We are a start-up building a robot for restaurants and canteens: a wheeled shelf carrier with two arms that loads and unloads its own shelves. The first units must get into users' hands early, and we expect to build 40 a year.

1. Three shelves, each carrying 10 kg on a floor of at least 360 x 390 mm. At least 180 mm free above the lower two. Staff can change the shelf heights with hand tools.
2. Two arms that serve all three shelves. They must also set things down from above on a 750 mm high table, 100 mm in from its edge.
3. Each arm handles 1 kg out to full reach, at least 650 mm from shoulder to fingertips. It takes things up to 70 mm wide, and its fingertips bear a closing force of 140 N.
4. The arms' ends must also take other tools, on an ISO 9409-1-50-4-M6 face.
5. At least 1 m/s on level floors. It climbs and parks on 5 degree ramps with full shelves, and crosses bevelled sills of 10 mm.
6. With arms parked: at most 1,000 mm wide, 700 mm long and 1,450 mm high. At most 65 kg empty.
7. Four hours on a charge at a mean draw of 150 W.
8. After an emergency stop or a power cut nothing may drop, and staff must be able to free the arms and wheels by hand.
9. Dry indoor use, IP20.
10. Battery and fuses can be reached without taking off the shelves or arms. Outer parts must be easy to alter between early batches.

We have a general workshop for machining, sheet metal, welding and assembly, and the usual outside suppliers for castings, mouldings, printed parts, forming, profiles, circuit boards, springs and finishing.

# The design

**Reaching three shelves from outside**

The shelves set the frame. I hang three trays between two uprights whose inner faces are 436 mm apart. The rims stand at 516, 728 and 941 mm, and the tray floors are 402 x 434 mm inside their rounded edges, with two grooves 4 mm deep across the front part. The arms cannot go inside the uprights: two shoulders of 82 mm would leave 272 mm for trays that need 360. So they go outside, and the robot becomes 872 mm wide.

Could the shoulders be fixed? The gripper is 287 mm from its last joint to the tips. To set a cup down from above on the top tray, whose floor is at 921 mm, that joint must stand at 1,208 mm. From a shoulder fixed at the middle tray's height that is 480 mm up, and the arm reaches only about 450 mm to that joint. So each shoulder gets a lift with 520 mm of travel, from 447 to 965 mm high. One shared lift would need a beam across the tray openings, and would tie both arms to one height. I use two.

Each upright is a 36 x 74 mm extrusion in 6063, 913 mm long. The ball screw stands inside it, beside walled chambers for cables that nobody could mill at that length. Two 12 mm rails lie on the outer face. The gap to the clear guard is 18 mm; a 20 mm rail's carriage, about 30 mm high, would push both arms outward. With an arm level to the side, about 38 N m bears on rail blocks 84 mm apart, or some 225 N on each upper block. A 0.32 N m servo on the 5 mm lead gives 2π x 0.32 / 0.005 x 0.9 = 360 N. Arm, load and carriage weigh about 95 N.

The uprights lean back by 4.5 degrees and the trays hang plumb. Every level therefore sits 16.7 mm further back on the uprights, so the sheet cradles carry three sets of tray holes and one cradle fits all three levels. Seven mounting heights, 71 mm apart, let staff move the trays.

**Where the arms run out of torque**

Each arm has seven joints, built from two sizes of hollow cartridge: frameless motor, 100:1 strain wave reducer, crossed-roller bearing, power-off brake, two encoders and a driver board. The four joints from shoulder to elbow use reducer size 17, good for 27 N m on average and 37 N m at peaks. The motor could lift 0.4 N m x 100 x about 0.7 = 28 N m, but its board's lasting 4.5 A allows 25. Holding 27 N m takes only 3.4 A, and peaks get 7 A, or 39 N m. The last three use size 14, at 7.7 and 19 N m. Each small set is 143 g lighter. Large ones there would add about 1.5 N m at the shoulder, which has none to spare.

With the arm level and 1 kg in the jaws, I estimate 27 N m at the shoulder and 8 N m at the wrist. The first equals its average limit and the second passes its own, though both lie well below the peaks. Full level reach is therefore a pose to pass through, not to hold. Size 20 reducers would cure the shoulder. At 70 mm across, with the same flange they come to 83 mm, more than the whole 82 mm cover, and they weigh more. I keep the slimmer arm, but for a lasting hold the controller raises the forearm to 25 degrees and the hand to 65, and keeps the gripper level. That brings gripper and load, over 20 N, 72 mm closer to the shoulder and 57 mm to the wrist, which leaves 25.6 and 6.9 N m at 664 mm of reach, both to be measured.

From shoulder to wrist the links are angles milled from 6061, each with a base for one joint and a cheek for the next. The outer plate of the hand and the gripper's bracket are 7075. The last two joints are parallel, so they cannot turn the jaws about the gripper's own axis. A small hollow servo under the tool flange does that.

The tool flange is 66 mm across where the gripper's bracket holds it. A tool that fits round the standard's 63 mm rim wouldn't pass over that, and a bracket down to the face would cover one side. So the flange's last 6 mm are turned to 63 all round, and the bracket ends 6.5 mm above the face. That leaves a joint 8.5 mm long. With the gripper level and 1 kg in the jaws, I estimate 3.2 N m on it. Two M4 screws 12 mm apart, at 3 kN each, hold 2 x 3,000 x 0.15 x 0.006 = 5.4 N m against twisting by friction alone, and 6,000 x 0.0085 / 6 = 8.5 N m before the joint begins to gape.

In the gripper one servo turns a crank, and two rods pull two sliders on miniature rails. The jaws open to 80 mm. With the jaws about 50 mm apart, where they pull least, the servo's 7 N m peak gives 7,000 / (2 x 25.3) = 138 N a jaw, and its rated 3 N m gives 59 N. The slider's neck, 13 x 7.4 mm, takes 140 N x 73.5 mm at 49 MPa, a tenth of 7075's yield. The rail block bears 12.3 N m, of about 18 allowed. The nylon finger sees about 6 MPa below its mount.

**Wheels that stay down on a ramp**

Two 140 mm hub motors sit mid-length between four casters. Bolted on rigidly, they would hang free at the foot of a ramp: with the front casters 13 mm up a 5 degree slope, the floor lies 7.4 mm below the wheels. So each wheel rides on a sprung arm that lets it sink 13.5 mm and rise 11.4 mm. The spring gives (85 - 52) mm x 2.68 N/mm = 88 N. Through the lever, and with the wheel's own weight, that puts 148 N on the floor, and still 110 N at the ramp's foot.

At the mass limit, 97 kg with loads, a 5 degree ramp asks 83 N, or 2.9 N m a wheel. The motors are rated 5 N m and their brakes hold 4. At the ramp's foot the tyres need a friction of 0.38, so a wet ramp is doubtful: the brief asks for dry use, and the manual bars wet ramps.

Outstretched arms can nod the robot forward on a slope or in a hard stop. Of four small rollers, 5 mm off the floor, the front two catch it after about 3 degrees, or later if the casters have swivelled forward. The controller limits driving to 0.3 m/s with an arm out, and keeps both drawn in on slopes.

**Making forty a year**

Moulding tools for this many covers would delay the first units and freeze their shape. The arm covers, bumper and display shell are sintered in PA12 and sprayed, so a change is a new file. The base shell, deck and trays are large and open, so they are vacuum-formed in ABS. Brackets are milled, joint housings turned, and the chassis is 6 mm laser-cut steel. Motors, reducers, bearings, screws, rails, servos, drives and sensors are bought.

**Power, cables and the order of work**

A 25.2 V, 30 Ah battery lies low on the chassis. Each stop button opens two relay channels, and the drive rail drops. All joint, lift, wheel and jaw brakes then close by themselves. A second brake sits on each lift screw and holds 176 N, so a stopped lift stays up even if its belt breaks. If the belt breaks while the lift runs, the carriage sinks until the drive closes that brake, which is to be tested. The servo's encoder cannot see that, so each screw has its own: a magnet on the screw's lower end, and a sensor bonded under the brake. A separate release rail opens the brakes of an arm, its lift and its gripper while a button is held, and those of the wheels by a switch at the rear. With a flat battery that rail would need the charger plugged in, and someone may be pinned. So it has a small battery of its own, beside the computer, whose 0.5 Ah gives the rail's full 5 A for 6 minutes.

A released lift only creeps down because its drive shorts the servo. With its belt broken it would drop, so the manual has someone bear the arm, some 95 N with load and carriage, before the button is pressed. A freed arm would fall, so with the drive rail down the release rail also switches on the lower transistors of the joints' driver boards, which short the motors. Under the level arm's 27 N m a shoulder motor then bears 0.27 N m, or 3.38 A. At 0.3 ohm a phase it turns 3 x 3.38² x 0.3 = 10.3 W into heat, so the arm sinks at 10.3 / 27 = 0.38 rad/s, or 0.28 m/s at the fingertips. The reducer's friction slows it further, but other joints that sink with it add to the speed at the fingertips.

Each arm's feed hangs as a rolling loop in its upright. It then runs through the hollow shafts of the shoulder and roll joints, and in loops past the elbow and wrist. Keyed plugs between joints let one cartridge be changed without soldering, though the arm beyond it must come off first.

Assembly starts with the running gear, then electronics and lift screws. The uprights go over the screws, and shell and deck slide down the uprights. Arch, display and trays follow, then the lift guides, and each arm from the shoulder outward. For service, two screws free the deck, which lifts 175 mm onto two catches above battery, fuses and belts.

**Check against the brief**

1. Shelves: met as delivered. Floors 402 x 434 mm, 204 mm free, seven heights. At 10 kg the cradle sees about 40 MPa at its ears, and yields at 190. Changed heights: missed, as any other setting of three trays leaves 134 mm or less above one. The uprights need an eighth row of holes, 71 mm higher.
2. Table: met on paper, about 130 mm in from the edge. Serving all three trays: the lifts span them, but arm paths, above all into the lowest, are to be tested.
3. Reach: met, 736 mm. Opening: met, 80 mm. Fingertip force: met for strength. 1 kg at full reach: missed as a lasting hold, possible in passing. This stays open: it takes larger reducers at shoulder and wrist, or the buyer's word that a hold at 664 mm will do, which isn't in yet.
4. Tool face: met for pilot, screws, dowel and the 63 mm rim. The bracket's short joint holds by the sums above; how it bears a knock at the fingertips is to be tested.
5. Speed: met, 1.2 m/s. Ramps: met on a dry floor by the figures above, but to be tested at the foot, where the front rollers touch the slope before the casters. Sills: to be tested; the rollers must ride over them.
6. Size: met, 872 mm wide, about 570 long with the gripper's cable loop, 1,288 high. Mass: 59 kg estimated, to be weighed.
7. Running time: 756 Wh / 150 W = 5.0 hours from a new pack. To be tested. A 24 Ah pack would give 4.0 hours when new, with no reserve for ageing. The 30 Ah one is about 1 kg heavier but no larger, as the deck is close above; 7 x 6 cells of 5 Ah allow that. At 80% it still has 24 Ah, and so 4.0 hours.
8. Stop and release: missed for the gripper's swivel. It has no brake, so after a stop an off-centre thing may turn, though the jaws hold it. Hot soup would spill, so its servo needs a brake, which the model that follows doesn't have and which holds up its release. The neck has only 8 mm free above that servo, so the brake's fit and its load on the wrist have to be worked out. The rest is to be tested: the stop is met in the circuit, the joint brakes hold 40 N m against 27 and 20 against 8, and arms and wheels can be freed with a flat battery too. How fast an arm sinks with all its joints freed must be measured. With a broken lift belt, someone must bear the arm before it is freed. The same button frees the jaws, so what they hold can fall: they need a release of their own.
9. IP20: missed where a 12.5 mm ball can enter. The 45 mm gaps beside the wheels and the gap of at least 20 mm ahead of the chassis plate need covers inside the base, and the wrist shell's 42 mm opening a grille. The rest is to be tested; the covers have vents.
10. Access: met; the raised deck's lidar stays 18 mm below the lowest tray. Changes: met for the printed covers; missed for base shell, deck and trays, which need a new forming tool. Early ones are milled from board, quick to recut; the buyer must still say if that is easy enough.

design.py (build123d, millimetres) builds the pieces and their assembly, and ends with product, the parts list, where each made piece names the folder of its shop programs. Its other words: bodies: what moves as one, the first standing still; joins: how the copies of a body hold; joints: a tree, each at 0 in the pose drawn; stops: copies that meet at the end of a range; loops: pins that close a linkage; couples: gears, screws, belts and cables; rolls: how it runs on the floor; springs: their two ends; cables: drawn only; order: each copy with the way it comes from, and how far; show: about six seconds of the product at work; along: threaded on before the wire is fixed; carries: the load of its use; yearly: how many are made in a year; spec: the ratings, loads, sizes and flows of such a product; drives: what moves each axis; tools: tool points with their payload. Part 1 of 5:

FILE: design.py
"""Dual-arm mobile shelf robot: a wheeled carrier with three trays, two lifts and two seven-joint arms.

It faces -y, so its left arm is on +x. Millimetres and degrees.
"""
from collections import defaultdict
from contextlib import contextmanager
from functools import cache
from math import cos, hypot, pi, radians, sin, sqrt, tan
from types import SimpleNamespace as Sizes

from build123d import *


CUT, KEEP = Mode.SUBTRACT, Mode.INTERSECT
PITCH = {2.5: 0.45, 3: 0.5, 4: 0.7, 5: 0.8, 6: 1, 8: 1.25, 10: 1.5}  # ISO coarse threads
CLEAR = {2.5: 2.9, 3: 3.4, 4: 4.5, 5: 5.5, 6: 6.6}  # ISO 273 medium
LEAD_IN = 0.5
EDGE_BREAK = 0.4  # on cut edges that a hand meets, where the piece is too long to tumble
PILOT_PLAY = 0.03  # comes off the spigot
BOND = 0.05  # play of a bonded seat
PIN_GRIP = 0.03  # a pressed m6 dowel's hole is reamed so much under size
DOWEL = Sizes(d=3, length=8, sunk=4.5, tight=3 - PIN_GRIP, slip=3.02)  # clocks each cartridge, link and upright
SKIN = 2  # wall of the sintered covers
SEAM = 0.3  # between two covers

# ---- Base
BASE = Sizes(half=262, front=-305, rear=211, front_r=480, rear_r=900, front_corner=110, rear_corner=100,
             low=40, draft=1, wall=3.6, edge=7, lip=12)
TOWER = [(-330, 187, 0), (-104, 166, 35), (-78, 229, 12), (22, 229, 16), (62, 177, 60), (240, 177, 0)]  # y, z, radius
DECK = Sizes(low=163, knee=180, knee_r=12, high=250, wall=3.4, gap=1.2, front_in=44, side_in=105, rear_in=90,
             crown_r=1500, crown_y=-230, crown_z=240, fall=5, edge=20, notch_x=206, notch_half=50)
WINDOW = Sizes(width=86, depth=13, y=-276, z=207, play=0.8, flange=4, low=DECK.knee + 0.5, top=208.5, top_r=270)
EYE = Sizes(y=-270, z=192, tilt=25, wide=90, high=25, deep=23, screws=45)  # the depth camera, close behind its window
POST = Sizes(y=-203, top=296, seat=262, floor=3, d=38, seat_d=41, root_d=42, foot_d=96, foot_z=247, screws=22)
CATCH = Sizes(z=43, rise=175, d=8, length=9, hole=5.2, gap=0.6)  # a ball plunger in each collar holds the raised deck
BUMPER = Sizes(wall=2.5, top=116, slot_half=165, slot_low=84, slot_high=108, back=-268)
SCAN = Sizes(low=81.5, high=110.5, cutter=80, deep=12, half_angle=18.5)  # the shell's slot behind the bumpers
LIDAR = Sizes(y=-271, size=38, low=85, top=121, ears=24)
CHASSIS = Sizes(low=96, top=102, inset=17, front=-246, sunk=0.5)
SHELL_BLOCKS = [(228, -140), (228, 62)]
FRAMES = Sizes(front_y=-227, rear_y=176, front_x=85, rear_x=40, thick=14)
ANTENNA = Sizes(size=(40, (0, 1), 12), at=(50, FRAMES.front_y + FRAMES.thick / 2, 210))  # on the front frame, under the deck
PANEL = Sizes(d=22, z=135, x=(-115, 85, 125, -155, -75))
PANEL_PARTS = {"Stop button": (30, 18, 32), "Charging socket": (22, 8, 22), "Power switch": (19, 3, 28),  # head, height, length behind the panel
               "Reset button": (19, 3, 28), "Wheel release switch": (19, 3, 28)}
CASTER = Sizes(x=136, y=(-212, 131), d=75, width=25, trail=24, plate=60, thick=4.5, holes=46)  # as far apart as they can swivel
WHEEL = Sizes(d=140, width=44, x=190, y=-40, axle=12, flats=10)
WHEEL_LEAD = (124.3, -90)  # comes up through the chassis
# The wheel trails its pivot, so that driving presses it down and braking eases it. It sinks 13.5 and rises 11.4: a 5 degree ramp asks 7.4.
SWING = Sizes(x=146, width=19.7, pivot_y=-122, spring_y=-12, low=33, seat=44, tail=30, buffer_y=-70, droop=9.5, bump=8)
SPRING = Sizes(outer=19, wire=2, coils=12, free=85, fitted=CHASSIS.low - SWING.seat)  # 148 N on each wheel, and still 110 N at the foot of a ramp
ROLLER = Sizes(x=50, front=-280, rear=188, d=40, width=9.7, clear=5, thick=12, feet=(44, 60), pin=8, shoulder=10)  # anti-tip; they touch at a nod of 3 degrees, and roll over a sill
PIVOT = Sizes(width=28, thick=26, screws=(7, 19), pin=12, shoulder=20, thread=10, bush=14, bush_length=8)  # ISO 7379; the swing arm has end play on its shoulder
SUPPORT = Sizes(x=140, thick=12, half=44, screws=30)
BEAM = Sizes(top=172, thick=14, half=45)
BATTERY = Sizes(x=230, y=136, z=82, at=90, strap=40, feet=132, sheet=2, foam=3, squeezed=2, stop=(50, 18, 18), stop_screws=30, stop_screws_out=12)
UNITS = {"Computer": ((120, 100, 50), [(0, -152)]), "Wheel drive": ((90, 70, 26), [(150, -152)]),  # size, places
         "Lift drive": ((44, 64, 26), [(-196, 88), (196, 88)]), "Brake resistor": ((50, 22, 16), [(0, -40)]),
         "Release battery": ((30, 80, 46), [(82, -160)])}
UNIT_EAR = 6
POWER = Sizes(x=150, y=100, at=(-140, -168), holes=(140, 90), lift=8, thick=1.6)
OUTLETS = {name: (-52 + 22 * k, 34) for k, name in enumerate(("right arm", "left arm", "right lift", "left lift", "wheels"))}  # on the power board
PLUGS = {**OUTLETS, "battery": (66, 18), "release battery": (66, -2), "CAN": (60, 33), **{name: (x, -43) for name, x in (
    ("charger", 58), ("power switch", 46), ("computer", 34), ("base stop", 16), ("display stop", -13), ("reset", -27), ("wheel release", -41), ("arm releases", -56))}}

# ---- Frame. Heights named "z" in this part, except the display's, run along the leaning uprights, from the cross beam.
LEAN = 4.5
UPRIGHT = Sizes(x=236, foot_y=-35.6, thick=36, wide=74, corner=15, length=913, room=(27, 47), ports=(16, 55),
                duct=(7, 8), duct_y=30.5, slot=12, slot_z=(248, 856), belt_window=(25, 21), fin=(12.9, 14.4), slit=(3, 11), dowels=(15.3, 13.65))
ARCH = Sizes(straight=21, radius=103, wall=2.5, screws=60, splice=18, splice_screws=13, hole=8.5, hole_angle=52)
ARCH_UNDER = UPRIGHT.length + ARCH.straight + ARCH.radius - UPRIGHT.thick / 2
DISPLAY = Sizes(width=206, height=122, corner=16, depth=15, glass=3, tape=1, tilt=23, y=-11, z=1232, neck=150, neck_high=40, releases=40)
TRAY = Sizes(width=422, length=454, corner=45, y=-57, wall=3.5, rim=23, high=58, draft=3, edge=10,
             notch=100, notch_deep=9, beads=(-108, -165), bead_half=140, bead_r=14, bead_deep=4, bead_edge=6, screws=(340, 95), screws_y=37)
CHEEK = [(-146, 23, 120), (-8, 58, 160), (98, 58, 45), (150, 23, 20)]  # y, z, radius on the tray
CRADLE = Sizes(thick=4, radius=4, front=-108, rear=50, ear=56, ear_high=47, screws_high=37)
TRAY_HOLES = Sizes(z=355, pitch=71, count=7, apart=28, used=(0, 3, 6))

# ---- Lift: x outward from the upright's middle
RAIL = Sizes(y=16, wide=12, high=8, z=182.5, length=675, pitch=25, bore=4.5)  # MGN12
BLOCK = Sizes(wide=27, length=34.7, high=13, holes=(20, 15), thread=3.5, z=42)  # MGN12C
SCREW = Sizes(x=-1, d=12, lead=5, journal=8, end=6, nut_d=23, nut_length=26, nose=20, nose_length=10, support=28, support_holes=25)  # round nut with an M20 x 1 nose
NUT_BLOCK = Sizes(low=-32, half=12, back=-12.8, arm=(4.1, 7.1), arm_y=22.5)
SCREW_BRAKE = Sizes(d=32, length=14, circle=27, mount=9, top=-BEAM.thick - 7)  # under the screw's support
SCREW_ENCODER = Sizes(d=20, high=5, gap=1, magnet=(5, 2))  # under that brake; the brake's disc slips over the magnet
RIBBON = Sizes(wide=8.4, thick=2.8, y=21, hole=9.8)  # the arm's feed: two ribbons of six 0.5 mm2 cores, one on the other
BELT = Sizes(centres=135, pulley=18.3, width=9, thick=1.8, z=(1, 19), set_screw=4, slack=4, take_up=1)  # HTD 330-3M-9 on 20 teeth
SERVO = Sizes(frame=40, length=110, pilot=30, holes=46, z=-5)
SADDLE = Sizes(x=31, thick=4, lugs=(92, 104), apron_lugs=84, apron_z=-75, low=-88, high=60, tongue=(-22, 6), screws=(-15, -1), sunk=1, tie=26)
SWITCH = Sizes(y=-9.5, wide=8, length=16, high=4.7, gap=0.5, flag=(7, 10))  # the saddle's flag passes over it
GUARD = Sizes(x=36, thick=6, wide=72, z=(132, 902))
END_BLOCK = Sizes(wide=60, top_z=(860, 895), bottom_z=(134, 180), top_screws=(878,), bottom_screws=(146, 169), screws=40, buffer=(24, 5, 9))
CARRIAGE = Sizes(x=43, thick=9, front=-72, rear=54, high=120, ahead=24, z=661, travel=(-387, 133), ears=47, inlet=(40, 14), plug=-57)

# ---- Joint cartridges: z = 0 at the output face, the motor toward -z
LARGE = Sizes(name="Large", body=62, ring=44, cup=43, pilot=48, circle=56, out_circle=34, count=6, first=30,
              stator=50, gap=31, stack=11, rated=27, peak=37, flange=75, flange_circle=68, cover_angles=(120, 240), brake="Joint brake")
SMALL = Sizes(name="Small", body=55, ring=37, cup=36, pilot=42, circle=49, out_circle=28, count=4, first=45,
              stator=43, gap=28, stack=9, rated=7.7, peak=19, flange=67, flange_circle=61, cover_angles=(90, 270), brake="Small joint brake")
JOINT = Sizes(boss=18, spline=-13, plate=-19, housing=-22, bearings=(-25.5, -46.5), stator=-38, wall=(-41.5, -48),
              flange=-54, seat=-58, spigot=-61, board=-59, shaft=15, shoulder=18, flat=6.8, tube=10,
              posts=40, lead_r=18.5, ratio=100, seal=(12.5, 2))
BRAKE = Sizes(d=46, length=8, bore=20, disc=31)
ENCODER = Sizes(output=16, output_thick=2, track=(13, 15.5), gap=1.2, output_chip=7.8, motor_chip=15.5)
DRIVER = Sizes(d=47, bore=10, thick=1.2, posts=(60, 180, 300), seat_bore=35.2, seat_gap=15, seat_end=13.4, foil=0.3, pads_y=17, relief=(14, 40.4))
PLUG = Sizes(length=20, wide=10.2, thick=5.2, way=(2.4, 6))
CABLE_WAY = 6

# ---- Arm. A bracket stands on z = 0; its cheek carries the next axis, which runs along x at z = reach.
YOKE = Sizes(reach=48, face=22, cheek=9, base=7.2, half=23, heads=3)
SHOULDER = Sizes(reach=50, face=YOKE.face, cheek=12, base=9.5, half=19, drum=40, dome=56, flat=26, rear=-54, mouth=46, catch=10, horn=42, horn_r=20, horn_fall=38)
ELBOW = Sizes(reach=83, ahead=35, face=27, cheek=8, base=6, half=24, tube=41, drum=41, bulge=40, split=64, inner=-42.5, clock=45, screws=(30, 330))
FOREARM = Sizes(reach=50, face=ELBOW.face, cheek=7, base=8.5, half=22, disc=33, boss=48, sleeve=90)
WRIST = Sizes(reach=50, face=28, cheek=8, base=6, half=16, disc=62, drum=43, wide=41, ears=25)
HAND = Sizes(reach=99, plate=5, half=21, drum=69, face=28.5, block=52, block_screws=22, cheek_screw=30, guard_screws=30, cap=6.5, cap_flange=2.5, plug=(60, 24))
CAP_POST = Sizes(wide=9, foot=3.4, out=4.2, seat=5)  # round a cap's screw
LOOP_TIE = Sizes(r=22.5, hole=7, side=-3.9, wide=2.5, thick=1, cable=7, z=4.1)  # takes the pull of the gripper's loop at the board cap
J1_COVER, UPPER_SLEEVE = 82, 84
TURNED_IN, DROOP = 30, 10

# ---- Gripper: z = 0 on top of the jaw guide, x along the jaws
FLANGE = Sizes(d=66, top=50, thick=15, circle=50, recess=31.5, flat=HAND.face, groove=20, screws=12, screws_down=4.2, rim=(63, 6))  # ISO 9409-1-50-4-M6; the rim stays free for tools
GRIPPER = Sizes(neck=40, waist=37, seam=19, ring=1.5, body=69, d=67, bore=62.3, room=61, lid=7, servo=56, servo_top=49, servo_circle=50, hub_circle=24, ports=56, port=9.2, camera_lead=6, vent=2.2)
SWIVEL = Sizes(d=46, top=-12, face=-36.5, circle=39, output=30, pilot=12, hub_circle=21, hollow=5, rim=-27, plate=3)  # turns the gripper in its neck
LENS = Sizes(wide=26, deep=11, high=20, wall=1.5, d=8)  # the wrist camera
GUIDE = Sizes(length=128, wide=65, high=24, wall=2.5, floor=3, screws=(114, 52), rail_y=18, rail_screws=60, pilot=42)
CRANK = Sizes(radius=23.1, rod=32.15, pin=4, pin_x=12, pin_y=8.5, angle=95, shut=150, open=30)
SLIDER = Sizes(top=-10.5, under=-14, block_x=-20, holes=(16, 15), sunk=2, tang=(6, 17), tang_half=5.5, root=(4, -28.5), spine=(0.3, 7.7), spine_low=-23.5, low=-47, screw=-39)
FINGER = Sizes(top=-29, tip=-112, wide=22, deep=20, tip_wide=11, tip_deep=12, pad=1, pad_length=40)


# ---- Features. Each works at the current locations of the piece being built.
def rod(d, z0, z1, mode=Mode.ADD):
    with Locations((0, 0, (z0 + z1) / 2)):
        Cylinder(d / 2, abs(z1 - z0), mode=mode)


def hole(d, z0, z1):
    rod(d, z0, z1, CUT)


def slab(x, y, z, mode=Mode.ADD):
    """A box; each size is a pair of limits, or a width about the middle."""
    limits = [v if isinstance(v, tuple) else (-v / 2, v / 2) for v in (x, y, z)]
    with Locations(tuple(sum(v) / 2 for v in limits)):
        Box(*(abs(v[1] - v[0]) for v in limits), mode=mode)


def cone(d0, d1, z0, z1, mode=Mode.ADD):
    low, high = (d0, d1) if z0 < z1 else (d1, d0)
    with Locations((0, 0, (z0 + z1) / 2)):
        Cone(low / 2, high / 2, abs(z1 - z0), mode=mode)


def toward(z0, z1, length):
    return z0 + (length if z1 > z0 else -length)


def tapped(size, mouth, end):
    """A blind thread, drilled two pitches deeper."""
    hole(size, mouth, end)
    hole(size - PITCH[size], end, toward(end, 2 * end - mouth, 2 * PITCH[size]))


def seat(d, mouth, end):
    """A fitting bore with its lead-in."""
    hole(d, mouth, end)
    cone(d + 2 * LEAD_IN, d, mouth, toward(mouth, end, LEAD_IN), CUT)


def countersunk(size, mouth, end, sunk=0):
    """For an ISO 10642 head, flush or so much under the face."""
    wide = 2.24 * size + 2 * sunk
    hole(CLEAR[size], mouth, end)
    cone(wide, CLEAR[size], mouth, toward(mouth, end, (wide - CLEAR[size]) / 2), CUT)


def revolved(*corners, mode=Mode.ADD):
    """A half section (r, z) about Z; a third number chamfers that corner."""
    points = []
    for k, (r, z, *size) in enumerate(corners):
        here, others = Vector(r, z), (corners[k - 1], corners[(k + 1) % len(corners)])
        points += [here + (Vector(*other[:2]) - here).normalized() * size[0] for other in others] if size else [here]
    with BuildSketch(Plane.XZ) as half:
        Polygon(*points, align=None)
    revolve(half.sketch, Axis.Z, mode=mode)


def rounded(*corners):
    """A flat outline through (x, y); a third number rounds that corner."""
    with BuildSketch() as outline:
        Polygon(*(corner[:2] for corner in corners), align=None)
        for x, y, *radius in corners:
            if radius and radius[0]:
                fillet(outline.vertices().sort_by_distance((x, y, 0))[0], radius[0])
    return outline.sketch


def prism(outline, plane, start, end, mode=Mode.ADD):
    extrude(plane.offset(start) * outline, amount=end - start, dir=plane.z_dir, mode=mode)


def pad(x, y, radius, z0, z1, mode=Mode.ADD, at=(0, 0)):
    """A box with round upright corners."""
    with BuildSketch() as outline:
        with Locations(at):
            RectangleRounded(x, y, radius)
    prism(outline.sketch, Plane.XY, z0, z1, mode)


def polar(circle, angles):
    return [Rot(0, 0, angle) * Pos(circle / 2, 0) for angle in angles]


def bolts(size, circle):
    """The screw circle of a cartridge; its cable notch lies on +x."""
    return polar(circle, range(size.first, 360, 360 // size.count))


def cover_screws(size):
    return polar(size.flange_circle, size.cover_angles)


def dowel_spot(circle):
    """Opposite the cable notch."""
    return Pos(-circle / 2, 0)


def grid(x, y):
    return [Pos(i * x / 2, j * y / 2) for i in ((-1, 1) if x else (0,)) for j in ((-1, 1) if y else (0,))]


def mirrored(part, plane):
    with BuildPart() as other:
        add(mirror(part, plane, mode=Mode.PRIVATE))
    return other.part


ALONG_X = Plane.YZ.location  # a feature's x, y, z are the piece's y, z, x
ALONG_Y = Plane.ZX.location  # a feature's x, y, z are the piece's z, x, y
FLIP = Rot(180, 0, 0)
LEANING = Pos(0, UPRIGHT.foot_y, BEAM.top) * Rot(-LEAN, 0, 0)


# ---- Joint cartridge
BOARD_SCREWS = polar(JOINT.posts, DRIVER.posts)


def housing(size):
    body, flange, bore, room = size.body / 2, size.flange / 2, size.stator / 2, size.body / 2 - 3
    spigot, relief = body - 1 - PILOT_PLAY / 2, bore - 1.5
    with BuildPart() as part:
        revolved((bore, JOINT.housing, LEAD_IN), (body - PILOT_PLAY / 2, JOINT.housing, LEAD_IN), (body - PILOT_PLAY / 2, JOINT.flange),
                 (flange, JOINT.flange, 0.3), (flange, JOINT.seat, 0.3), (spigot, JOINT.seat), (spigot, JOINT.spigot, LEAD_IN),
                 (room, JOINT.spigot, 0.3), (room, JOINT.wall[1]), (10.5, JOINT.wall[1]), (10.5, JOINT.bearings[1] - 0.6),
                 (12, JOINT.bearings[1] - 0.6), (12, JOINT.wall[0], LEAD_IN), (relief, JOINT.wall[0]), (relief, JOINT.stator), (bore, JOINT.stator))
        with Locations(*bolts(size, size.circle)):
            tapped(3, JOINT.housing, JOINT.housing - 8.5)
        with Locations(*bolts(size, size.flange_circle)):
            hole(CLEAR[3], JOINT.flange, JOINT.seat)
        with Locations(*cover_screws(size)):
            hole(3, JOINT.flange, JOINT.seat)
        with Locations(dowel_spot(size.flange_circle)):
            hole(DOWEL.slip, JOINT.flange, JOINT.seat)
        with Locations(*BOARD_SCREWS):
            tapped(2.5, JOINT.wall[1], JOINT.wall[1] + 4.7)
        with Locations((JOINT.lead_r, 0)):  # motor leads
            hole(4.5, JOINT.wall[1], JOINT.stator)
        with BuildSketch(Plane.XY.offset(JOINT.seat)):  # cable notch
            with Locations((body + 0.5 + 10, 0)):
                SlotOverall(20, CABLE_WAY)
        extrude(amount=JOINT.flange - JOINT.seat, mode=CUT)
    return part.part


def make_large_housing():
    return housing(LARGE)


def make_small_housing():
    return housing(SMALL)


def bearing_plate(size):
    front, spigot, bearing = (size.pilot - PILOT_PLAY) / 2, (size.stator - PILOT_PLAY) / 2, JOINT.bearings[0]
    bore = (24 + PILOT_PLAY) / 2  # the 6802's outer ring is bonded in
    with BuildPart() as part:
        revolved((10.5, JOINT.plate + 1), (front, JOINT.plate + 1, 0.3), (front, JOINT.plate), (size.body / 2 - 0.1, JOINT.plate),
                 (size.body / 2 - 0.1, JOINT.housing), (spigot, JOINT.housing), (spigot, JOINT.housing - 1.5, 0.3), (14.5, JOINT.housing - 1.5),
                 (14.5, bearing), (bore, bearing, LEAD_IN), (bore, bearing + 5), (10.5, bearing + 5))
        with Locations(*bolts(size, size.circle)):
            hole(CLEAR[3], JOINT.plate, JOINT.housing)
    return part.part


def make_large_bearing_plate():
    return bearing_plate(LARGE)


def make_small_bearing_plate():
    return bearing_plate(SMALL)


JOURNAL = JOINT.shaft + 0.01  # m5, ground


def make_rotor_shaft(stock=0):
    journal, shoulder, front, rear = JOURNAL / 2 + stock, JOINT.shoulder / 2, JOINT.spline + 0.5, JOINT.flange - 1.5
    with BuildPart() as part:
        seal, deep = JOINT.seal[0] / 2, front - JOINT.seal[1]
        revolved((5.5, deep), (seal, deep), (seal, front), (journal, front, LEAD_IN), (journal, JOINT.bearings[0]), (shoulder, JOINT.bearings[0], 0.3),
                 (shoulder, JOINT.wall[0], 0.3), (journal, JOINT.wall[0]), (journal, rear, LEAD_IN), (5.5, rear))
        slab(20, (JOINT.flat, 10), (front - 5, front), CUT)  # drives the wave generator
        slab(20, (JOINT.flat, 10), (rear, JOINT.wall[1] - 1), CUT)  # drives the brake disc
    return part.part


def make_cable_tube():
    """Hard anodised, and 10 h11 for the lip seal that runs on it."""
    fit, end = (JOINT.tube - BOND) / 2, JOINT.board + 1.2
    with BuildPart() as part:
        revolved((4, -1, 0.5), (5.9, -1), (5.9, -2), (fit, -2), (fit, end, 0.3), (4, end, 0.3))
    return part.part


def make_driver_board():
    with BuildPart() as part:
        rod(DRIVER.d, 0, DRIVER.thick)
        hole(DRIVER.bore, 0, DRIVER.thick)
        with Locations(*BOARD_SCREWS):
            hole(2.7, 0, DRIVER.thick)
    return part.part


def board_ring(z0, z1):
    """Open where the motor's leads come up, and under the board's test pads; relieved under the supply's solder pads."""
    with BuildPart() as part:
        rod(DRIVER.d - 0.2, z0, z1)
        hole(DRIVER.seat_bore, z0, z1)
        pad(*DRIVER.relief, 3.2, z0, z1, CUT)
        slab((DRIVER.seat_end, DRIVER.d), (-DRIVER.d, DRIVER.seat_gap / 2), (z0, z1), CUT)
        with Locations(*BOARD_SCREWS):
            hole(CLEAR[2.5], z0, z1)
    return part.part


def make_board_seat():
    """Carries the driver board, and leads its heat through the brake's rim into the housing."""
    return board_ring(JOINT.board + DRIVER.foil, JOINT.wall[1] - BRAKE.length)


def make_thermal_pad():
    return board_ring(JOINT.board, JOINT.board + DRIVER.foil)


def d_bore(z0, z1):
    """Fits the rotor shaft's flats."""
    with BuildSketch() as bore:
        Circle((JOINT.shaft + BOND) / 2)
        with Locations((0, JOINT.flat + 0.02 + 5)):
            Rectangle(20, 10, mode=CUT)
    prism(bore.sketch, Plane.XY, z0, z1, CUT)


def make_output_ring(size):
    """Inner ring of the crossed-roller bearing, with its rollers."""
    r = size.ring / 2
    with BuildPart() as part:
        revolved((6, 2.5, 0.5), ((JOINT.boss - PILOT_PLAY) / 2, 2.5, LEAD_IN), ((JOINT.boss - PILOT_PLAY) / 2, 0), (r, 0), (r, -3.5), (r + 2, -5.5),
                 (r, -7.5), (r, -9), (JOINT.tube / 2, -9), (JOINT.tube / 2, -2), (6, -2))
        with Locations(*bolts(size, size.out_circle)):
            hole(4, 0, -8)
        with Locations(dowel_spot(size.out_circle)):
            hole(DOWEL.slip, 0, -DOWEL.sunk)
    return part.part


def make_output_bearing(size):
    r = size.ring / 2 + 0.05
    with BuildPart() as part:
        revolved((r + 2, -1), (size.body / 2 - 0.1, -1, 0.3), (size.body / 2 - 0.1, JOINT.spline), (r + 0.5, JOINT.spline), (r + 0.5, -9), (r, -9),
                 (r, -7.5), (r + 2, -5.5), (r, -3.5), (r, -2.5), (r + 2, -2.5))
        with Locations(*bolts(size, size.circle)):
            hole(CLEAR[3], -1, JOINT.spline)
            hole(6.2, -1, -4.2)
    return part.part


def make_ring(outside, inside, z0, z1):
    with BuildPart() as part:
        rod(outside, z0, z1)
        hole(inside, z0, z1)
    return part.part


def make_bearing_ring(bore, outside, outer):
    """One ring of a 5 wide ball bearing."""
    race, groove = bore / 2 + 0.16 * (outside - bore), 0.7
    with BuildPart() as part:
        r, back = (race + 0.05, outside / 2) if outer else (race, bore / 2)
        revolved((back, 0), (r, 0), (r, 2.5 - groove), (r - groove, 2.5), (r, 2.5 + groove), (r, 5), (back, 5))
    return part.part


def make_flexspline(size):
    r = size.cup / 2
    with BuildPart() as part:
        revolved((6, -9), (13, -9), (13, -10), (r, -10), (r, -17.6), (r - 0.6, -17.6), (r - 0.6, -10.6), (13, -10.6), (13, -11.5), (6, -11.5))
    return part.part


def make_circular_spline(size):
    with BuildPart() as part:
        rod(size.body - 0.2, JOINT.spline, JOINT.plate)
        hole(size.cup + 0.1, JOINT.spline, JOINT.plate)
        hole(size.pilot, JOINT.plate, JOINT.plate + 1.2)
        with Locations(*bolts(size, size.circle)):
            hole(CLEAR[3], JOINT.spline, JOINT.plate)
    return part.part


def make_wave_generator(size):
    with BuildPart() as part:
        rod(size.cup - 1.3, JOINT.spline + 0.5, JOINT.spline - 4.5)
        d_bore(JOINT.spline - 4.5, JOINT.spline + 0.5)
    return part.part


def make_stator(size):
    r, bore, (front, rear) = (size.stator - BOND) / 2, size.gap / 2, (JOINT.stator + size.stack, JOINT.stator)
    with BuildPart() as part:
        revolved((bore, front), (bore + 0.5, front + 2.8), (r - 2, front + 2.8, 1), (r - 2, front), (r, front), (r, rear),
                 (r - 2, rear), (r - 2, rear - 2.8, 1), (bore + 0.5, rear - 2.8), (bore, rear))
    return part.part


def make_magnet_ring(size):
    return make_ring(size.gap - 0.8, JOINT.shoulder + BOND, JOINT.stator, JOINT.stator + size.stack)


def make_brake():
    """Coil, springs and armature lie in the body, behind the disc; the board's screws pass through its rim."""
    face, bore, r, room = JOINT.wall[1], BRAKE.bore / 2, BRAKE.d / 2, BRAKE.disc / 2 + 0.3
    with BuildPart() as part:
        revolved((bore, face), (r, face), (r, face - BRAKE.length), (bore, face - BRAKE.length),
                 (bore, face - 2.7), (room, face - 2.7), (room, face - 1), (bore, face - 1))
        with Locations(*BOARD_SCREWS):
            hole(CLEAR[2.5], face, face - BRAKE.length)
        slab((JOINT.lead_r - 1.5, r + 1), 5, (face - BRAKE.length, face), CUT)
    return part.part


def make_brake_disc():
    """It floats along the shaft's flat, so that the springs clamp both its faces."""
    face = JOINT.wall[1]
    with BuildPart() as part:
        rod(BRAKE.bore - 1, face - 1.1, face - 4.6)
        rod(BRAKE.disc, face - 1.1, face - 2.6)
        d_bore(face - 5, face - 1)
    return part.part


# At the output chip the two-pole ring gives 57 to 89 mT, and the motor's twenty-pole track 0.2 mT.
# At the motor chip that track gives 74 to 86 mT; the output ring adds 8 to 18 mT, which the controller takes off by the joint's angle.
def make_motor_encoder_ring():
    """An aluminium hub with a narrow track at its rim."""
    bore, end, (inner, outer) = (JOINT.shaft + BOND) / 2, JOINT.board + ENCODER.gap, ENCODER.track
    with BuildPart() as part:
        revolved((bore, -53), (9.5, -53), (9.5, end + 1.5), (outer, end + 1.5), (outer, end), (inner, end), (inner, end + 0.8), (8.5, end + 0.8), (8.5, -55.5), (bore, -55.5))
    return part.part


def make_output_encoder_ring():
    return make_ring(ENCODER.output, JOINT.tube, JOINT.board + ENCODER.gap, JOINT.board + ENCODER.gap + ENCODER.output_thick)


def make_tube_seal():
    """Keeps the reducer's grease out of the hollow shaft, and so off the brake and the encoders."""
    d, length = JOINT.seal
    return make_ring(d + 0.04, JOINT.tube - BOND - 0.04, JOINT.spline + 0.5 - length, JOINT.spline + 0.5)


def make_arm_plug():
    """The lead runs along z."""
    with BuildPart() as part:
        pad(PLUG.thick, PLUG.wide, 1.5, -PLUG.length / 2, PLUG.length / 2)
        slab(*PLUG.way, PLUG.length, CUT)
    return part.part


def make_standoff(size, flats, length, stud):
    with BuildPart() as part:
        with BuildSketch():
            RegularPolygon(flats / 2, 6, major_radius=False)
        extrude(amount=length)
        rod(size, 0, -stud)
        hole(size, length, length - 6)
    return part.part


# ---- Standard screws
HEADS = {"ISO4762": {2.5: 4.5, 3: 5.5, 4: 7, 5: 8.5, 6: 10}, "ISO7380": {3: 5.7, 4: 7.6, 5: 9.5}, "TAPPING": {4.2: 8}}


def make_screw(standard, d, length):
    r, tip = d / 2, min(0.12 * d, 0.6)
    shank = [(0, -length), (r - tip, -length), (r, tip - length)]
    with BuildPart() as part:
        if standard == "ISO10642":
            revolved(*shank, (r, -0.62 * d), (1.12 * d, 0), (0, 0))
            top = 0
        elif standard == "ISO4762":
            head, top = HEADS[standard][d] / 2, d
            revolved(*shank, (r, 0), (head, 0), (head, top, 0.08 * d), (0, top))
        elif standard == "TAPPING":
            head, top = HEADS[standard][d] / 2, 0.83 * d
            revolved((0, -length), (0.1 * d, -length), (r, 0.8 * d - length), (r, 0), (head, 0), (head, 0.58 * top), (0.65 * head, top), (0, top))
        else:
            head, top = HEADS[standard][d] / 2, 0.55 * d
            revolved(*shank, (r, 0), (head, 0), (head, 0.15 * top), (0.85 * head, 0.6 * top), (0.5 * head, top), (0, top))
        with BuildSketch(Plane.XY.offset(top)):
            RegularPolygon((0.4 if standard == "ISO4762" else 0.3) * d, 6, major_radius=False)
        extrude(amount=-0.45 * d, mode=CUT)
    return part.part


def make_nut(d, flats, high):
    with BuildPart() as part:
        with BuildSketch():
            RegularPolygon(flats / 2, 6, major_radius=False)
            Circle(d / 2, mode=CUT)
        extrude(amount=high)
    return part.part


def make_set_screw(d, length):
    with BuildPart() as part:
        revolved((0, -length), (d / 2, -length, 0.12 * d), (d / 2, 0), (0, 0))
        with BuildSketch():
            RegularPolygon(d / 4, 6, major_radius=False)
        extrude(amount=-d / 2, mode=CUT)
    return part.part


def make_shoulder_screw(d, length, thread, thread_length, head, high):
    """ISO 7379; z = 0 where the shoulder seats."""
    with BuildPart() as part:
        rod(thread, 0, -thread_length)
        rod(d - 0.03, 0, length)
        rod(head, length, length + high)
        with BuildSketch(Plane.XY.offset(length + high)):
            RegularPolygon(d / 4, 6, major_radius=False)
        extrude(amount=-0.4 * d, mode=CUT)
    return part.part


def make_pin(d, length):
    with BuildPart() as part:
        revolved((0, 0), (d / 2, 0, 0.3), (d / 2, length, 0.3), (0, length))
    return part.part


def make_block(x, y, z):
    with BuildPart() as part:
        slab(x, y, z)
    return part.part


# ---- Arm brackets
def pitch_axis(link, ahead=0, clock=0):
    """The output face of the cartridge whose axis a bracket's cheek carries; +x is its cable notch."""
    turn = radians(clock)
    return Plane((link.face, ahead, link.reach), x_dir=(0, -sin(turn), -cos(turn)), z_dir=(1, 0, 0)).location


ELBOW_AXIS = pitch_axis(ELBOW, ELBOW.ahead, ELBOW.clock)
SHELL_SCREWS = [ALONG_X * Pos(y, 20) for y in (-11, 11)]


def keyhole(link, radius):
    with BuildSketch() as outline:
        with Locations((0, link.reach)):
            Circle(radius)
        Rectangle(2 * link.half, link.reach, align=(Align.CENTER, Align.MIN))
        inner = [v for v in outline.vertices() if abs(abs(v.X) - link.half) < 0.01 and 1 < v.Y < link.reach - 1]
        if inner:
            fillet(inner, 8.5 if radius - link.half < 15 else 4.2)
    return outline.sketch


def root_fillets(link, disc, start, end):
    """Rounds the corners between a cheek's sides and the base."""
    r = 3.2
    with BuildPart() as fillets:
        half = [(link.half + r + 0.1, 0), (link.half + r + 0.1, link.base), (link.half, link.base, r), (link.half, link.base + r + 0.1)]
        prism(rounded(*half, *((-c[0], *c[1:]) for c in half[::-1])), Plane.YZ, start, end)
        rod(disc, 0, link.base + r + 1, KEEP)
    return fillets.part


def output_holes(size, thick):
    """Pilot, dowel hole and screw circle that meet a cartridge's output ring on z = 0."""
    seat(JOINT.boss, 0, thick)
    with Locations(dowel_spot(size.out_circle)):
        hole(DOWEL.tight, 0, thick)
    with Locations(*bolts(size, size.out_circle)):
        hole(CLEAR[4], 0, thick)


def ring_holes(size, thick, covers):
    """The bore that takes a cartridge, flange against the cheek."""
    seat(size.body, JOINT.flange, JOINT.flange + thick)
    with Locations(dowel_spot(size.flange_circle)):
        hole(DOWEL.tight, JOINT.flange, JOINT.flange + thick)
    with Locations(*bolts(size, size.flange_circle), *(cover_screws(size) if covers else ())):
        hole(3, JOINT.flange, JOINT.flange + thick)


def cable_notch(size, at, thick):
    with BuildSketch() as notch:
        with Locations((size.flange / 2 - 5.5, 0)):
            SlotOverall(12, CABLE_WAY + 0.5)
    prism(notch.sketch, Plane(at), JOINT.flange, JOINT.flange + thick, CUT)


def flange_pocket(size, thick):
    """Takes a cartridge's spigot and driver board on z = 0."""
    seat(size.body - 2, 0, 7)
    with Locations(dowel_spot(size.flange_circle)):
        hole(DOWEL.tight, 0, thick)
    with Locations(*bolts(size, size.flange_circle)):
        tapped(3, 0, 7)


def make_shoulder_yoke():
    outer = YOKE.face + YOKE.cheek
    with BuildPart() as part:
        rod(2 * YOKE.half, 0, YOKE.base)
        slab((0, outer), 2 * YOKE.half, (0, YOKE.base))
        prism(keyhole(YOKE, YOKE.half), Plane.YZ, YOKE.face, outer)
        output_holes(LARGE, YOKE.base)
        with Locations(*bolts(LARGE, LARGE.out_circle)):
            hole(7.5, YOKE.heads, YOKE.base)
        with Locations(pitch_axis(YOKE)):
            output_holes(LARGE, YOKE.cheek)
        with Locations(*SHELL_SCREWS):
            hole(3, YOKE.face, outer)
        slab((0, outer), CABLE_WAY + 0.5, (0, 12), CUT)
    return part.part


def make_shoulder_bracket():
    cheek = SHOULDER.face + JOINT.flange
    with BuildPart() as part:
        rod(LARGE.flange, 0, SHOULDER.base)
        prism(keyhole(SHOULDER, LARGE.flange / 2), Plane.YZ, cheek, cheek + SHOULDER.cheek)
        add(root_fillets(SHOULDER, LARGE.flange, cheek, cheek + SHOULDER.cheek))
        flange_pocket(LARGE, SHOULDER.base)
        with Locations((4, 0)):
            hole(36, 0, SHOULDER.base)
        with Locations(pitch_axis(SHOULDER)):
            ring_holes(LARGE, SHOULDER.cheek, True)
        cable_notch(LARGE, pitch_axis(SHOULDER), SHOULDER.cheek)
    return part.part


@cache
def make_left_elbow_bracket():
    cheek, r = ELBOW.face + JOINT.flange, LARGE.flange / 2
    with BuildPart() as part:
        rod(LARGE.flange, 0, ELBOW.base)
        add(root_fillets(ELBOW, LARGE.flange, cheek, cheek + ELBOW.cheek))
        slab(80, (ELBOW.half, 40), (0, 12), CUT)  # lets the cover's scoop pass
        with BuildSketch() as outline:
            with Locations((ELBOW.ahead, ELBOW.reach)):
                Circle(r)
            add(rounded((-ELBOW.half, 0), (ELBOW.half, 0), (ELBOW.half, ELBOW.reach), (0, ELBOW.reach + 8), (-ELBOW.half, 20, 30)))
            fillet(outline.vertices().sort_by_distance((ELBOW.half, ELBOW.reach - r, 0))[0], 8.5)
        prism(outline.sketch, Plane.YZ, cheek, cheek + ELBOW.cheek)
        output_holes(LARGE, ELBOW.base)
        with Locations(*polar(LARGE.flange_circle + 1, ELBOW.screws)):
            hole(3, 0, ELBOW.base)
        with Locations(ELBOW_AXIS):
            ring_holes(LARGE, ELBOW.cheek, True)
        cable_notch(LARGE, ELBOW_AXIS, ELBOW.cheek)
    return part.part


def make_right_elbow_bracket():
    return mirrored(make_left_elbow_bracket(), Plane.XZ)


def make_forearm_bracket():
    outer = FOREARM.face + FOREARM.cheek
    with BuildPart() as part:
        rod(SMALL.flange, 0, FOREARM.base)
        slab((0, outer), 2 * FOREARM.half, (0, FOREARM.base))
        fillet([edge for edge in part.edges().filter_by(Axis.Z) if 1 < edge.center().X < FOREARM.face], 3.2)
        prism(keyhole(FOREARM, FOREARM.disc), Plane.YZ, FOREARM.face, outer)
        flange_pocket(SMALL, FOREARM.base)
        with Locations(*bolts(SMALL, SMALL.flange_circle)):
            hole(3, 0, FOREARM.base)  # tapped through
        pad(22, 48, 6.9, 0, FOREARM.base, CUT, (-4, 0))  # cable way; it reaches inward, to where the elbow's casing leaves room
        with Locations(pitch_axis(FOREARM)):
            rod(FOREARM.boss, FOREARM.cheek, FOREARM.cheek + 4)
            output_holes(LARGE, FOREARM.cheek + 4)
            with Locations(*bolts(LARGE, LARGE.out_circle)):
                hole(7.5, FOREARM.cheek, FOREARM.cheek + 4)
            with Locations(*polar(FOREARM.boss + 9, range(60, 360, 60))):  # lightening holes
                hole(CLEAR[3], 0, FOREARM.cheek)
    return part.part


def make_wrist_bracket():
    cheek = WRIST.face + JOINT.flange
    with BuildPart() as part:
        rod(WRIST.disc, 0, WRIST.base)
        prism(keyhole(WRIST, SMALL.flange / 2), Plane.YZ, cheek, cheek + WRIST.cheek)
        add(root_fillets(WRIST, WRIST.disc, cheek, cheek + WRIST.cheek))
        output_holes(SMALL, WRIST.base)
        with Locations(*grid(0, 2 * WRIST.ears)):
            hole(3, 0, WRIST.base)
        with Locations(pitch_axis(WRIST)):
            ring_holes(SMALL, WRIST.cheek, False)
        cable_notch(SMALL, pitch_axis(WRIST), WRIST.cheek)
    return part.part


def make_cable_bush():
    with BuildPart() as part:
        revolved((6.5, 1, 0.5), (10.2, 1), (10.2, 0), (JOINT.boss / 2 + 0.3, 0), (JOINT.boss / 2 + 0.3, -3.3, 0.6), (6.5, -3.3, 0.5))
    return part.part


def make_hub_plug():
    with BuildPart() as part:
        revolved((0, 1.5), (10, 1.5, 0.7), (10, 0), ((JOINT.boss - BOND) / 2, 0), ((JOINT.boss - BOND) / 2, -4, LEAD_IN), (0, -4))
    return part.part


# ---- Hand link: z = 0 on the J6 output face, x toward J7
HAND_INNER = HAND.face - WRIST.face + JOINT.seat  # the J7 flange's rear face
BLOCK_SCREWS = [Pos(HAND.block, 0) * at for at in grid(0, HAND.block_screws)]
DRUM_SCREWS = [Pos(HAND.reach, 0) * at for at in bolts(SMALL, SMALL.flange_circle)]


def side_plate_outline(start, half, radius, corner):
    with BuildSketch() as outline:
        add(rounded((start, -half, corner), (HAND.reach, -half), (HAND.reach, half), (start, half, corner)))
        with Locations((HAND.reach, 0)):
            Circle(radius)
        fillet([v for v in outline.vertices() if abs(v.X - HAND.reach + sqrt(radius ** 2 - half ** 2)) < 0.01], 6)
    return outline.sketch


def make_outer_side_plate():
    with BuildPart() as part:
        prism(side_plate_outline(-HAND.half, HAND.half, HAND.drum / 2 + 0.5, HAND.half - 1), Plane.XY, 0, HAND.plate)
        output_holes(SMALL, HAND.plate)
        with Locations((HAND.cheek_screw, 0)):
            hole(3, 0, HAND.plate)
        with Locations(*BLOCK_SCREWS):
            hole(CLEAR[4], 0, HAND.plate)
        with Locations((HAND.reach, 0)):
            hole(SMALL.ring + 5, 0, HAND.plate)
        with Locations(*DRUM_SCREWS):
            countersunk(3, HAND.plate, 0)
    return part.part


def make_inner_side_plate():
    with BuildPart() as part:
        prism(side_plate_outline(HAND.block - 6, HAND.half - 1, SMALL.flange / 2, 2), Plane.XY, HAND_INNER - 4, HAND_INNER)
        with Locations((HAND.reach, 0)):
            seat(SMALL.body - 2, HAND_INNER, HAND_INNER - 4)
        with Locations(*BLOCK_SCREWS):
            hole(CLEAR[4], HAND_INNER - 4, HAND_INNER)
        with Locations(*DRUM_SCREWS):
            hole(CLEAR[3], HAND_INNER - 4, HAND_INNER)
    return part.part


def make_cross_block():
    with BuildPart() as part:
        slab((HAND.block - 5, HAND.block + 5), 32, (HAND_INNER, 0))
        with Locations(*BLOCK_SCREWS):
            tapped(4, 0, -8.5)
            tapped(4, HAND_INNER, HAND_INNER + 9.5)
        with Locations(ALONG_X * Pos(0, HAND_INNER / 2)):
            hole(24, HAND.block - 5, HAND.block + 5)
    return part.part


def make_wrist_drum():
    """Stands on the J7 flange; the guard's screws lie on +y."""
    top = WRIST.face - HAND.face
    with BuildPart() as part:
        revolved((SMALL.body / 2 + 0.05, top, 0.3), (HAND.drum / 2, top, LEAD_IN), (HAND.drum / 2, JOINT.flange, LEAD_IN), (SMALL.body / 2 + 0.05, JOINT.flange, LEAD_IN))
        with Locations(*bolts(SMALL, SMALL.flange_circle)):
            tapped(3, top, top - 8.5)
            tapped(3, JOINT.flange, JOINT.flange + 8)
        with Locations(*grid(SMALL.flange_circle, 0)):  # one for the left arm's dowel, one for the right's
            hole(DOWEL.tight, JOINT.flange, JOINT.flange + DOWEL.sunk + 1)
        for z in (-1, 1):
            with Locations(ALONG_Y * Pos((top + JOINT.flange + z * HAND.guard_screws) / 2, 0)):
                hole(3, SMALL.body / 2 - 1, HAND.drum / 2)
        for angle in (-25, 25, 155, 205):  # vents
            with Locations(*(Rot(0, 0, angle) * ALONG_X * Pos(0, z) for z in (top - 8, JOINT.flange + 8))):
                hole(4.2, SMALL.body / 2 - 1, HAND.drum / 2)
    return part.part


def make_wire_guard():
    """About the J7 axis, which is z; y is up, x forward."""
    with BuildPart() as part:
        slab(22, (28, 41), HAND.guard_screws + 12)
        hole(HAND.drum, -30, 30)
        prism(rounded((4, 40), (4, 41), (-3.2, 41, 3.2), (-7, 63, 6), (-50, 65, 6), (-67, 42, 1), (-62, 39, 1), (-47, 58, 3.2), (-12, 56.5, 3.2), (-11, 41), (-11, 40)), Plane.XY, -5, 5)
        with Locations(*(ALONG_Y * at for at in grid(HAND.guard_screws, 0))):
            hole(CLEAR[3], 28, 41)
    return part.part


def make_board_cap():
    """Over the J7 driver board; cables leave toward +x and +y, each past a hole for a cable tie."""
    with BuildPart() as part:
        rod(SMALL.flange, 0, HAND.cap_flange)
        rod(SMALL.body - 0.2, 0, HAND.cap)
        hole(SMALL.body - 4, 0, HAND.cap - 1.5)
        with Locations(*bolts(SMALL, SMALL.flange_circle)):
            hole(CLEAR[3], 0, HAND.cap_flange)
        for angle in (0, 90):
            with BuildSketch():
                with Locations(Rot(0, 0, angle) * Pos(29, 0)):
                    SlotOverall(22, CABLE_WAY + 2)
            extrude(amount=HAND.cap, mode=CUT)
            with Locations(Rot(0, 0, angle) * Pos(LOOP_TIE.r, LOOP_TIE.hole)):
                hole(CLEAR[3], 0, HAND.cap)
    return part.part


def make_loop_tie():
    """Through the board cap's hole and round the cable in its notch."""
    left, right, high = LOOP_TIE.side, LOOP_TIE.hole, LOOP_TIE.cable
    with BuildPart() as part:
        with Locations((LOOP_TIE.r, (left + right) / 2, LOOP_TIE.z)):
            Box(LOOP_TIE.wide, right - left, high + 2 * LOOP_TIE.thick)
            Box(LOOP_TIE.wide, right - left - 2 * LOOP_TIE.thick, high, mode=CUT)
    return part.part


def make_gripper_bracket():
    """On the J7 output face; x runs down the gripper."""
    outer, end, half = 11.5, FLANGE.top + FLANGE.thick - FLANGE.rim[1] - 0.5, (FLANGE.groove - PILOT_PLAY) / 2
    with BuildPart() as part:
        with BuildSketch() as outline:
            Circle(20)
            add(rounded((0, -half), (end, -half, 2.5), (end, half, 2.5), (0, half)))
            fillet([v for v in outline.vertices() if abs(v.X - sqrt(20 ** 2 - half ** 2)) < 0.01], 5.5)
        prism(outline.sketch, Plane.XY, 0, outer)
        slab((0, FLANGE.top - 2), 60, (0, HAND.plate + 0.5), CUT)
        rod(40, 0, outer)
        output_holes(SMALL, outer)
        with Locations(*bolts(SMALL, SMALL.out_circle)):
            hole(7.5, outer - 4.5, outer)
        with Locations(*(Pos(FLANGE.top + FLANGE.screws_down, 0) * at for at in grid(0, FLANGE.screws))):
            hole(CLEAR[4], 0, outer)
    return part.part


# ---- Arm covers
def sleeve_ears(size, inside):
    """Two lugs that a sleeve is screwed to its cartridge's flange by."""
    with Locations(*cover_screws(size)):
        slab((-2.8, inside / 2 - size.flange_circle / 2 + 0.5), 7, (JOINT.flange, JOINT.flange + 3))
        hole(CLEAR[3], JOINT.flange, JOINT.flange + 3)


def make_j1_cover():
    r = J1_COVER / 2
    with BuildPart() as part:
        with Locations(*polar(2 * CARRIAGE.ears, (45, 135, 225, 315))):
            rod(10, JOINT.seat, JOINT.seat + 5)
            slab((-9, 0), 10, (JOINT.seat, JOINT.seat + 5))
            hole(CLEAR[3], JOINT.seat, JOINT.seat + 5)
        revolved((0, JOINT.seat), (r, JOINT.seat), (r, -2.5, 1.5), (0, -2.5))
        hole(J1_COVER - 2 * SKIN - 1, JOINT.seat, -2.5 - SKIN)
        hole(LARGE.body + 1, -6, 0)
    return part.part


def shoulder_body(wall):
    """The dome over the yoke and the collar that meets the J1 cover."""
    root = SHOULDER.face - 1
    with BuildPart() as part:
        with BuildSketch(Plane.XY.offset(YOKE.reach)):
            with BuildLine():
                ThreePointArc((root + 4, SHOULDER.drum - wall), (42 - wall / 3, 35.6 - wall), (SHOULDER.dome - wall, SHOULDER.flat - wall / 2))
                Polyline((SHOULDER.dome - wall, SHOULDER.flat - wall / 2), (SHOULDER.dome - wall, 0), (root - 4, 0), (root - 4, SHOULDER.drum - wall), (root + 4, SHOULDER.drum - wall))
            make_face()
        revolve(axis=Axis((0, 0, YOKE.reach), (1, 0, 0)))
        rod(J1_COVER - 2 * wall, -wall, 34)
        cone(J1_COVER - 2 * wall, J1_COVER - 10 - 2 * wall, 34, YOKE.reach + 4)
    return part.part

@cache
def make_left_shoulder_shell():
    """In the yoke's coordinates; the arm hangs toward +y."""
    outer, root = YOKE.face + YOKE.cheek, SHOULDER.face - 1
    swung = Plane(Pos(0, 0, YOKE.reach) * Rot(-10, 0, 0) * ALONG_X)  # the upper arm at its inner limit
    with BuildPart() as part:
        add(shoulder_body(0))
        add(shoulder_body(SKIN), mode=CUT)
        with BuildPart() as lugs:
            with Locations(*SHELL_SCREWS):
                rod(11, outer, SHOULDER.dome)
            add(shoulder_body(SKIN / 2), mode=KEEP)
        with Locations(ALONG_X * Pos(0, YOKE.reach)):  # the cap's catches hook behind this collar
            rod(SHOULDER.mouth + 3, SHOULDER.dome - SHOULDER.catch, SHOULDER.dome - 1)
        with Locations(*SHELL_SCREWS):
            hole(CLEAR[3], outer, SHOULDER.dome)
            hole(6.2, outer + 2.5, SHOULDER.dome)
        with Locations(ALONG_X * Pos(0, YOKE.reach)):
            hole(2 * SHOULDER.drum + 1.4, -60, root)
            hole(SHOULDER.mouth, outer, SHOULDER.dome)
        prism(rounded((24, -29), (40.4, -40), (40.4, 40), (24, 29)), swung, -60, root, CUT)
        prism(rounded((40.3, -70), (90, -70), (90, 70), (40.3, 70)), swung, -60, 60, CUT)
        flank = lambda x: (x, SHOULDER.horn - abs(x) * tan(radians(SHOULDER.horn_fall)))
        horn = rounded(flank(-J1_COVER / 2), (*flank(0), SHOULDER.horn_r), flank(root), (root, YOKE.reach), (-J1_COVER / 2, YOKE.reach))
        prism(horn, Plane.XZ, 0, J1_COVER, CUT)  # the collar ends on a land beside the drum, not in a feather edge
        prism(rounded((-root - 3, 0), (root + 3, 0), (root, 10), (-root, 10)), Plane.XZ, -J1_COVER, 0, CUT)  # and so do its two tips beside the arm
    return part.part


def make_right_shoulder_shell():
    return mirrored(make_left_shoulder_shell(), Plane.XZ)


def make_shoulder_cap():
    r, hook = SHOULDER.mouth / 2, -SHOULDER.catch
    with BuildPart() as part:
        revolved((0, 1.5), (SHOULDER.flat - 1.5, 1.5), (SHOULDER.flat, 0), (r - 0.3, 0), (r - 0.3, hook + 0.3), (r + 0.6, hook - 0.6), (r + 0.6, hook - 1),
                 (r - 0.6, hook - 4), (r - 1.5, hook - 4), (r - 1.5, 0), (0, 0))
        for angle in (0, 45, 90, 135):  # slits between the catches
            with Locations(Rot(0, 0, angle)):
                slab(60, 9, (hook - 4, 0), CUT)
    return part.part


def make_shoulder_drum():
    """Round the J2 cartridge, in its coordinates; the arm hangs toward +x."""
    front, rear, foot = -1.5, JOINT.seat, SHOULDER.reach - SHOULDER.base
    cheek = JOINT.flange + SHOULDER.cheek
    neck = Pos(0, 0, -SHOULDER.face) * ALONG_X
    with BuildPart() as part:
        rod(2 * SHOULDER.drum, rear, front)
        with Locations(neck):
            cone(58, 77, 24, foot - 0.2)
            cone(54, 73, 24, foot - 0.2, CUT)
        slab(120, 120, (rear, front), KEEP)
        hole(2 * (SHOULDER.drum - SKIN), rear, front)
        slab((30, 45), 2 * SHOULDER.half + 9, (rear, cheek), CUT)
        sleeve = Pos(0, 0, SHOULDER.cheek)
        with Locations(sleeve):
            sleeve_ears(LARGE, 2 * (SHOULDER.drum - SKIN))
        for angle in (160, 200):  # vents
            with Locations(*(Rot(0, 0, angle) * Pos(0, 0, z) for z in range(-48, -8, 7))):
                slab((36, 42), 5, 3.5, CUT)
    return part.part


def dish(radius, depth, edge, wall=SKIN):
    """A round cap that stands on z = 0."""
    for inset, mode in ((0, Mode.ADD), (wall, CUT)):
        half = rounded((0, 0), (radius - inset, 0), (radius - inset, depth - inset, max(edge - inset, 0.5)), (0, depth - inset))
        revolve(Plane.XZ * half, Axis.Z, mode=mode)


def cap_posts(size, depth, edge=1):
    """Pillars from a cartridge's flange, z = 0, to a cap of that depth. They widen past the housing's spigot, and keep under the cap's round edge."""
    with Locations(*cover_screws(size)):
        slab((-CAP_POST.foot, CAP_POST.out), CAP_POST.wide, (0, depth - edge))
        slab((-CAP_POST.wide / 2, CAP_POST.out - edge), CAP_POST.wide, (JOINT.seat - JOINT.spigot + 0.5, depth - 1.5))
        hole(CLEAR[3], 0, depth)
        hole(6.2, CAP_POST.seat, depth)


def make_shoulder_rear_cap():
    """Stands on the J2 flange's rear face."""
    depth = SHOULDER.face + JOINT.seat - SHOULDER.rear
    with BuildPart() as part:
        dish(SHOULDER.drum, depth, 7)
        cap_posts(LARGE, depth, 3)
    return part.part


def make_upper_arm_sleeve():
    r, top = UPPER_SLEEVE / 2, JOINT.seat - SHOULDER.base + 0.5
    with BuildPart() as part:
        revolved((r - 4, top), (r - 2.5, top), (r - 0.6, top + 4), (r, top + 9), (r - 0.7, top + 9.5), (r, top + 10), (r, -2, 1.2),
                 (r - SKIN - 0.3, -2), (r - SKIN - 0.3, top + 8), (r - 4, top + 3))
        sleeve_ears(LARGE, UPPER_SLEEVE - 2 * SKIN - 0.6)
        with Locations(*polar(UPPER_SLEEVE, range(0, 360, 20))):  # vents
            slab(8, 7, (-5, 0), CUT)
    return part.part


def elbow_tube(wall):
    with BuildPart() as part:
        rod(2 * (ELBOW.tube - wall), -1 - 3 * wall, ELBOW.split + wall)
        with BuildSketch(Plane.YZ):  # the scoop that the forearm folds into
            with Locations((ELBOW.ahead + 54, ELBOW.reach - 31)):
                Circle(61 + wall)
        extrude(amount=50, both=True, mode=CUT)
    return part.part


@cache
def make_left_elbow_cover():
    axis = ALONG_X * Pos(ELBOW.ahead, ELBOW.reach)
    with BuildPart() as part:
        add(elbow_tube(0))
        add(elbow_tube(SKIN), mode=CUT)
        with Locations(axis):
            hole(2 * (ELBOW.drum + SEAM), -50, 50)
        with Locations(*polar(LARGE.flange_circle + 1, ELBOW.screws)):
            slab((-3, 4.2), 8, (-3, 0))  # turns 0.8 clear inside the upper arm's sleeve
            slab((3.4, 5.4), 8, (-1, 3))
            hole(CLEAR[3], -3, 0)
    return part.part


def make_right_elbow_cover():
    return mirrored(make_left_elbow_cover(), Plane.XZ)


def elbow_body(wall):
    axis, face = ALONG_X * Pos(ELBOW.ahead, ELBOW.reach), ELBOW.face - 1
    with BuildPart() as part:
        with BuildSketch(Plane.XY.offset(ELBOW.reach)):
            add(rounded((0, -ELBOW.bulge + wall), (ELBOW.bulge - wall, -ELBOW.bulge + wall, ELBOW.bulge - wall - 3), (ELBOW.bulge - wall, ELBOW.ahead), (0, ELBOW.ahead)))
        revolve(axis=Axis((0, 0, ELBOW.reach), (0, 1, 0)))
        slab(100, 120, (0, ELBOW.reach), CUT)
        extrude(part.faces().sort_by(Axis.Z)[0], amount=ELBOW.reach - ELBOW.split - SEAM + wall)
        with Locations(axis):
            hole(2 * (FOREARM.disc + 1.5 + wall), face - wall, 60)
        slab((face - wall, 60), (ELBOW.ahead - FOREARM.half - 4 - wall, 60), (0, 140), CUT)
        with BuildPart() as drum:
            with Locations(axis):
                rod(2 * (ELBOW.drum - wall), ELBOW.inner + wall, face - wall)
            fillet(drum.edges().sort_by(Axis.X)[0], 3.5 - wall)
    return part.part


@cache
def elbow_casing():
    with BuildPart() as part:
        add(elbow_body(0))
        add(elbow_body(SKIN), mode=CUT)
        slab((ELBOW.face + JOINT.flange - 1, 16), (-27, 26), (0, ELBOW.split + 3), CUT)  # the bracket and the cable come in here
        slab((ELBOW.face + JOINT.flange - 1, ELBOW.face + JOINT.flange + ELBOW.cheek + 1), (0, 33), (0, ELBOW.split), CUT)
        with Locations(ELBOW_AXIS):
            hole(LARGE.body + 1, -6, 0)
    return part.part


ELBOW_SPLIT = ELBOW.face + JOINT.flange + ELBOW.cheek
ELBOW_OUTLET = Sizes(r=32, wide=12, high=7, z=ELBOW.inner - ELBOW.face)  # in the cap's end face, which the forearm never sweeps


@cache
def make_left_elbow_casing():
    with BuildPart() as part:
        add(elbow_casing())
        slab((-60, ELBOW_SPLIT), 200, (0, 150), CUT)
        with BuildPart():  # closes the cover's mouth beside the forearm bracket
            with Locations(ELBOW_AXIS):
                rod(2 * ELBOW.drum, -2, 20)
                hole(2 * (ELBOW.drum - SKIN), -2, 20)
            add(elbow_tube(0), mode=KEEP)
        with Locations(ELBOW_AXIS):
            with Locations(Pos(0, 0, ELBOW.cheek)):
                sleeve_ears(LARGE, 2 * (ELBOW.drum - SKIN))
            with Locations(*cover_screws(LARGE)):
                hole(6.5, -6, 20)
    return part.part


def make_right_elbow_casing():
    return mirrored(make_left_elbow_casing(), Plane.XZ)
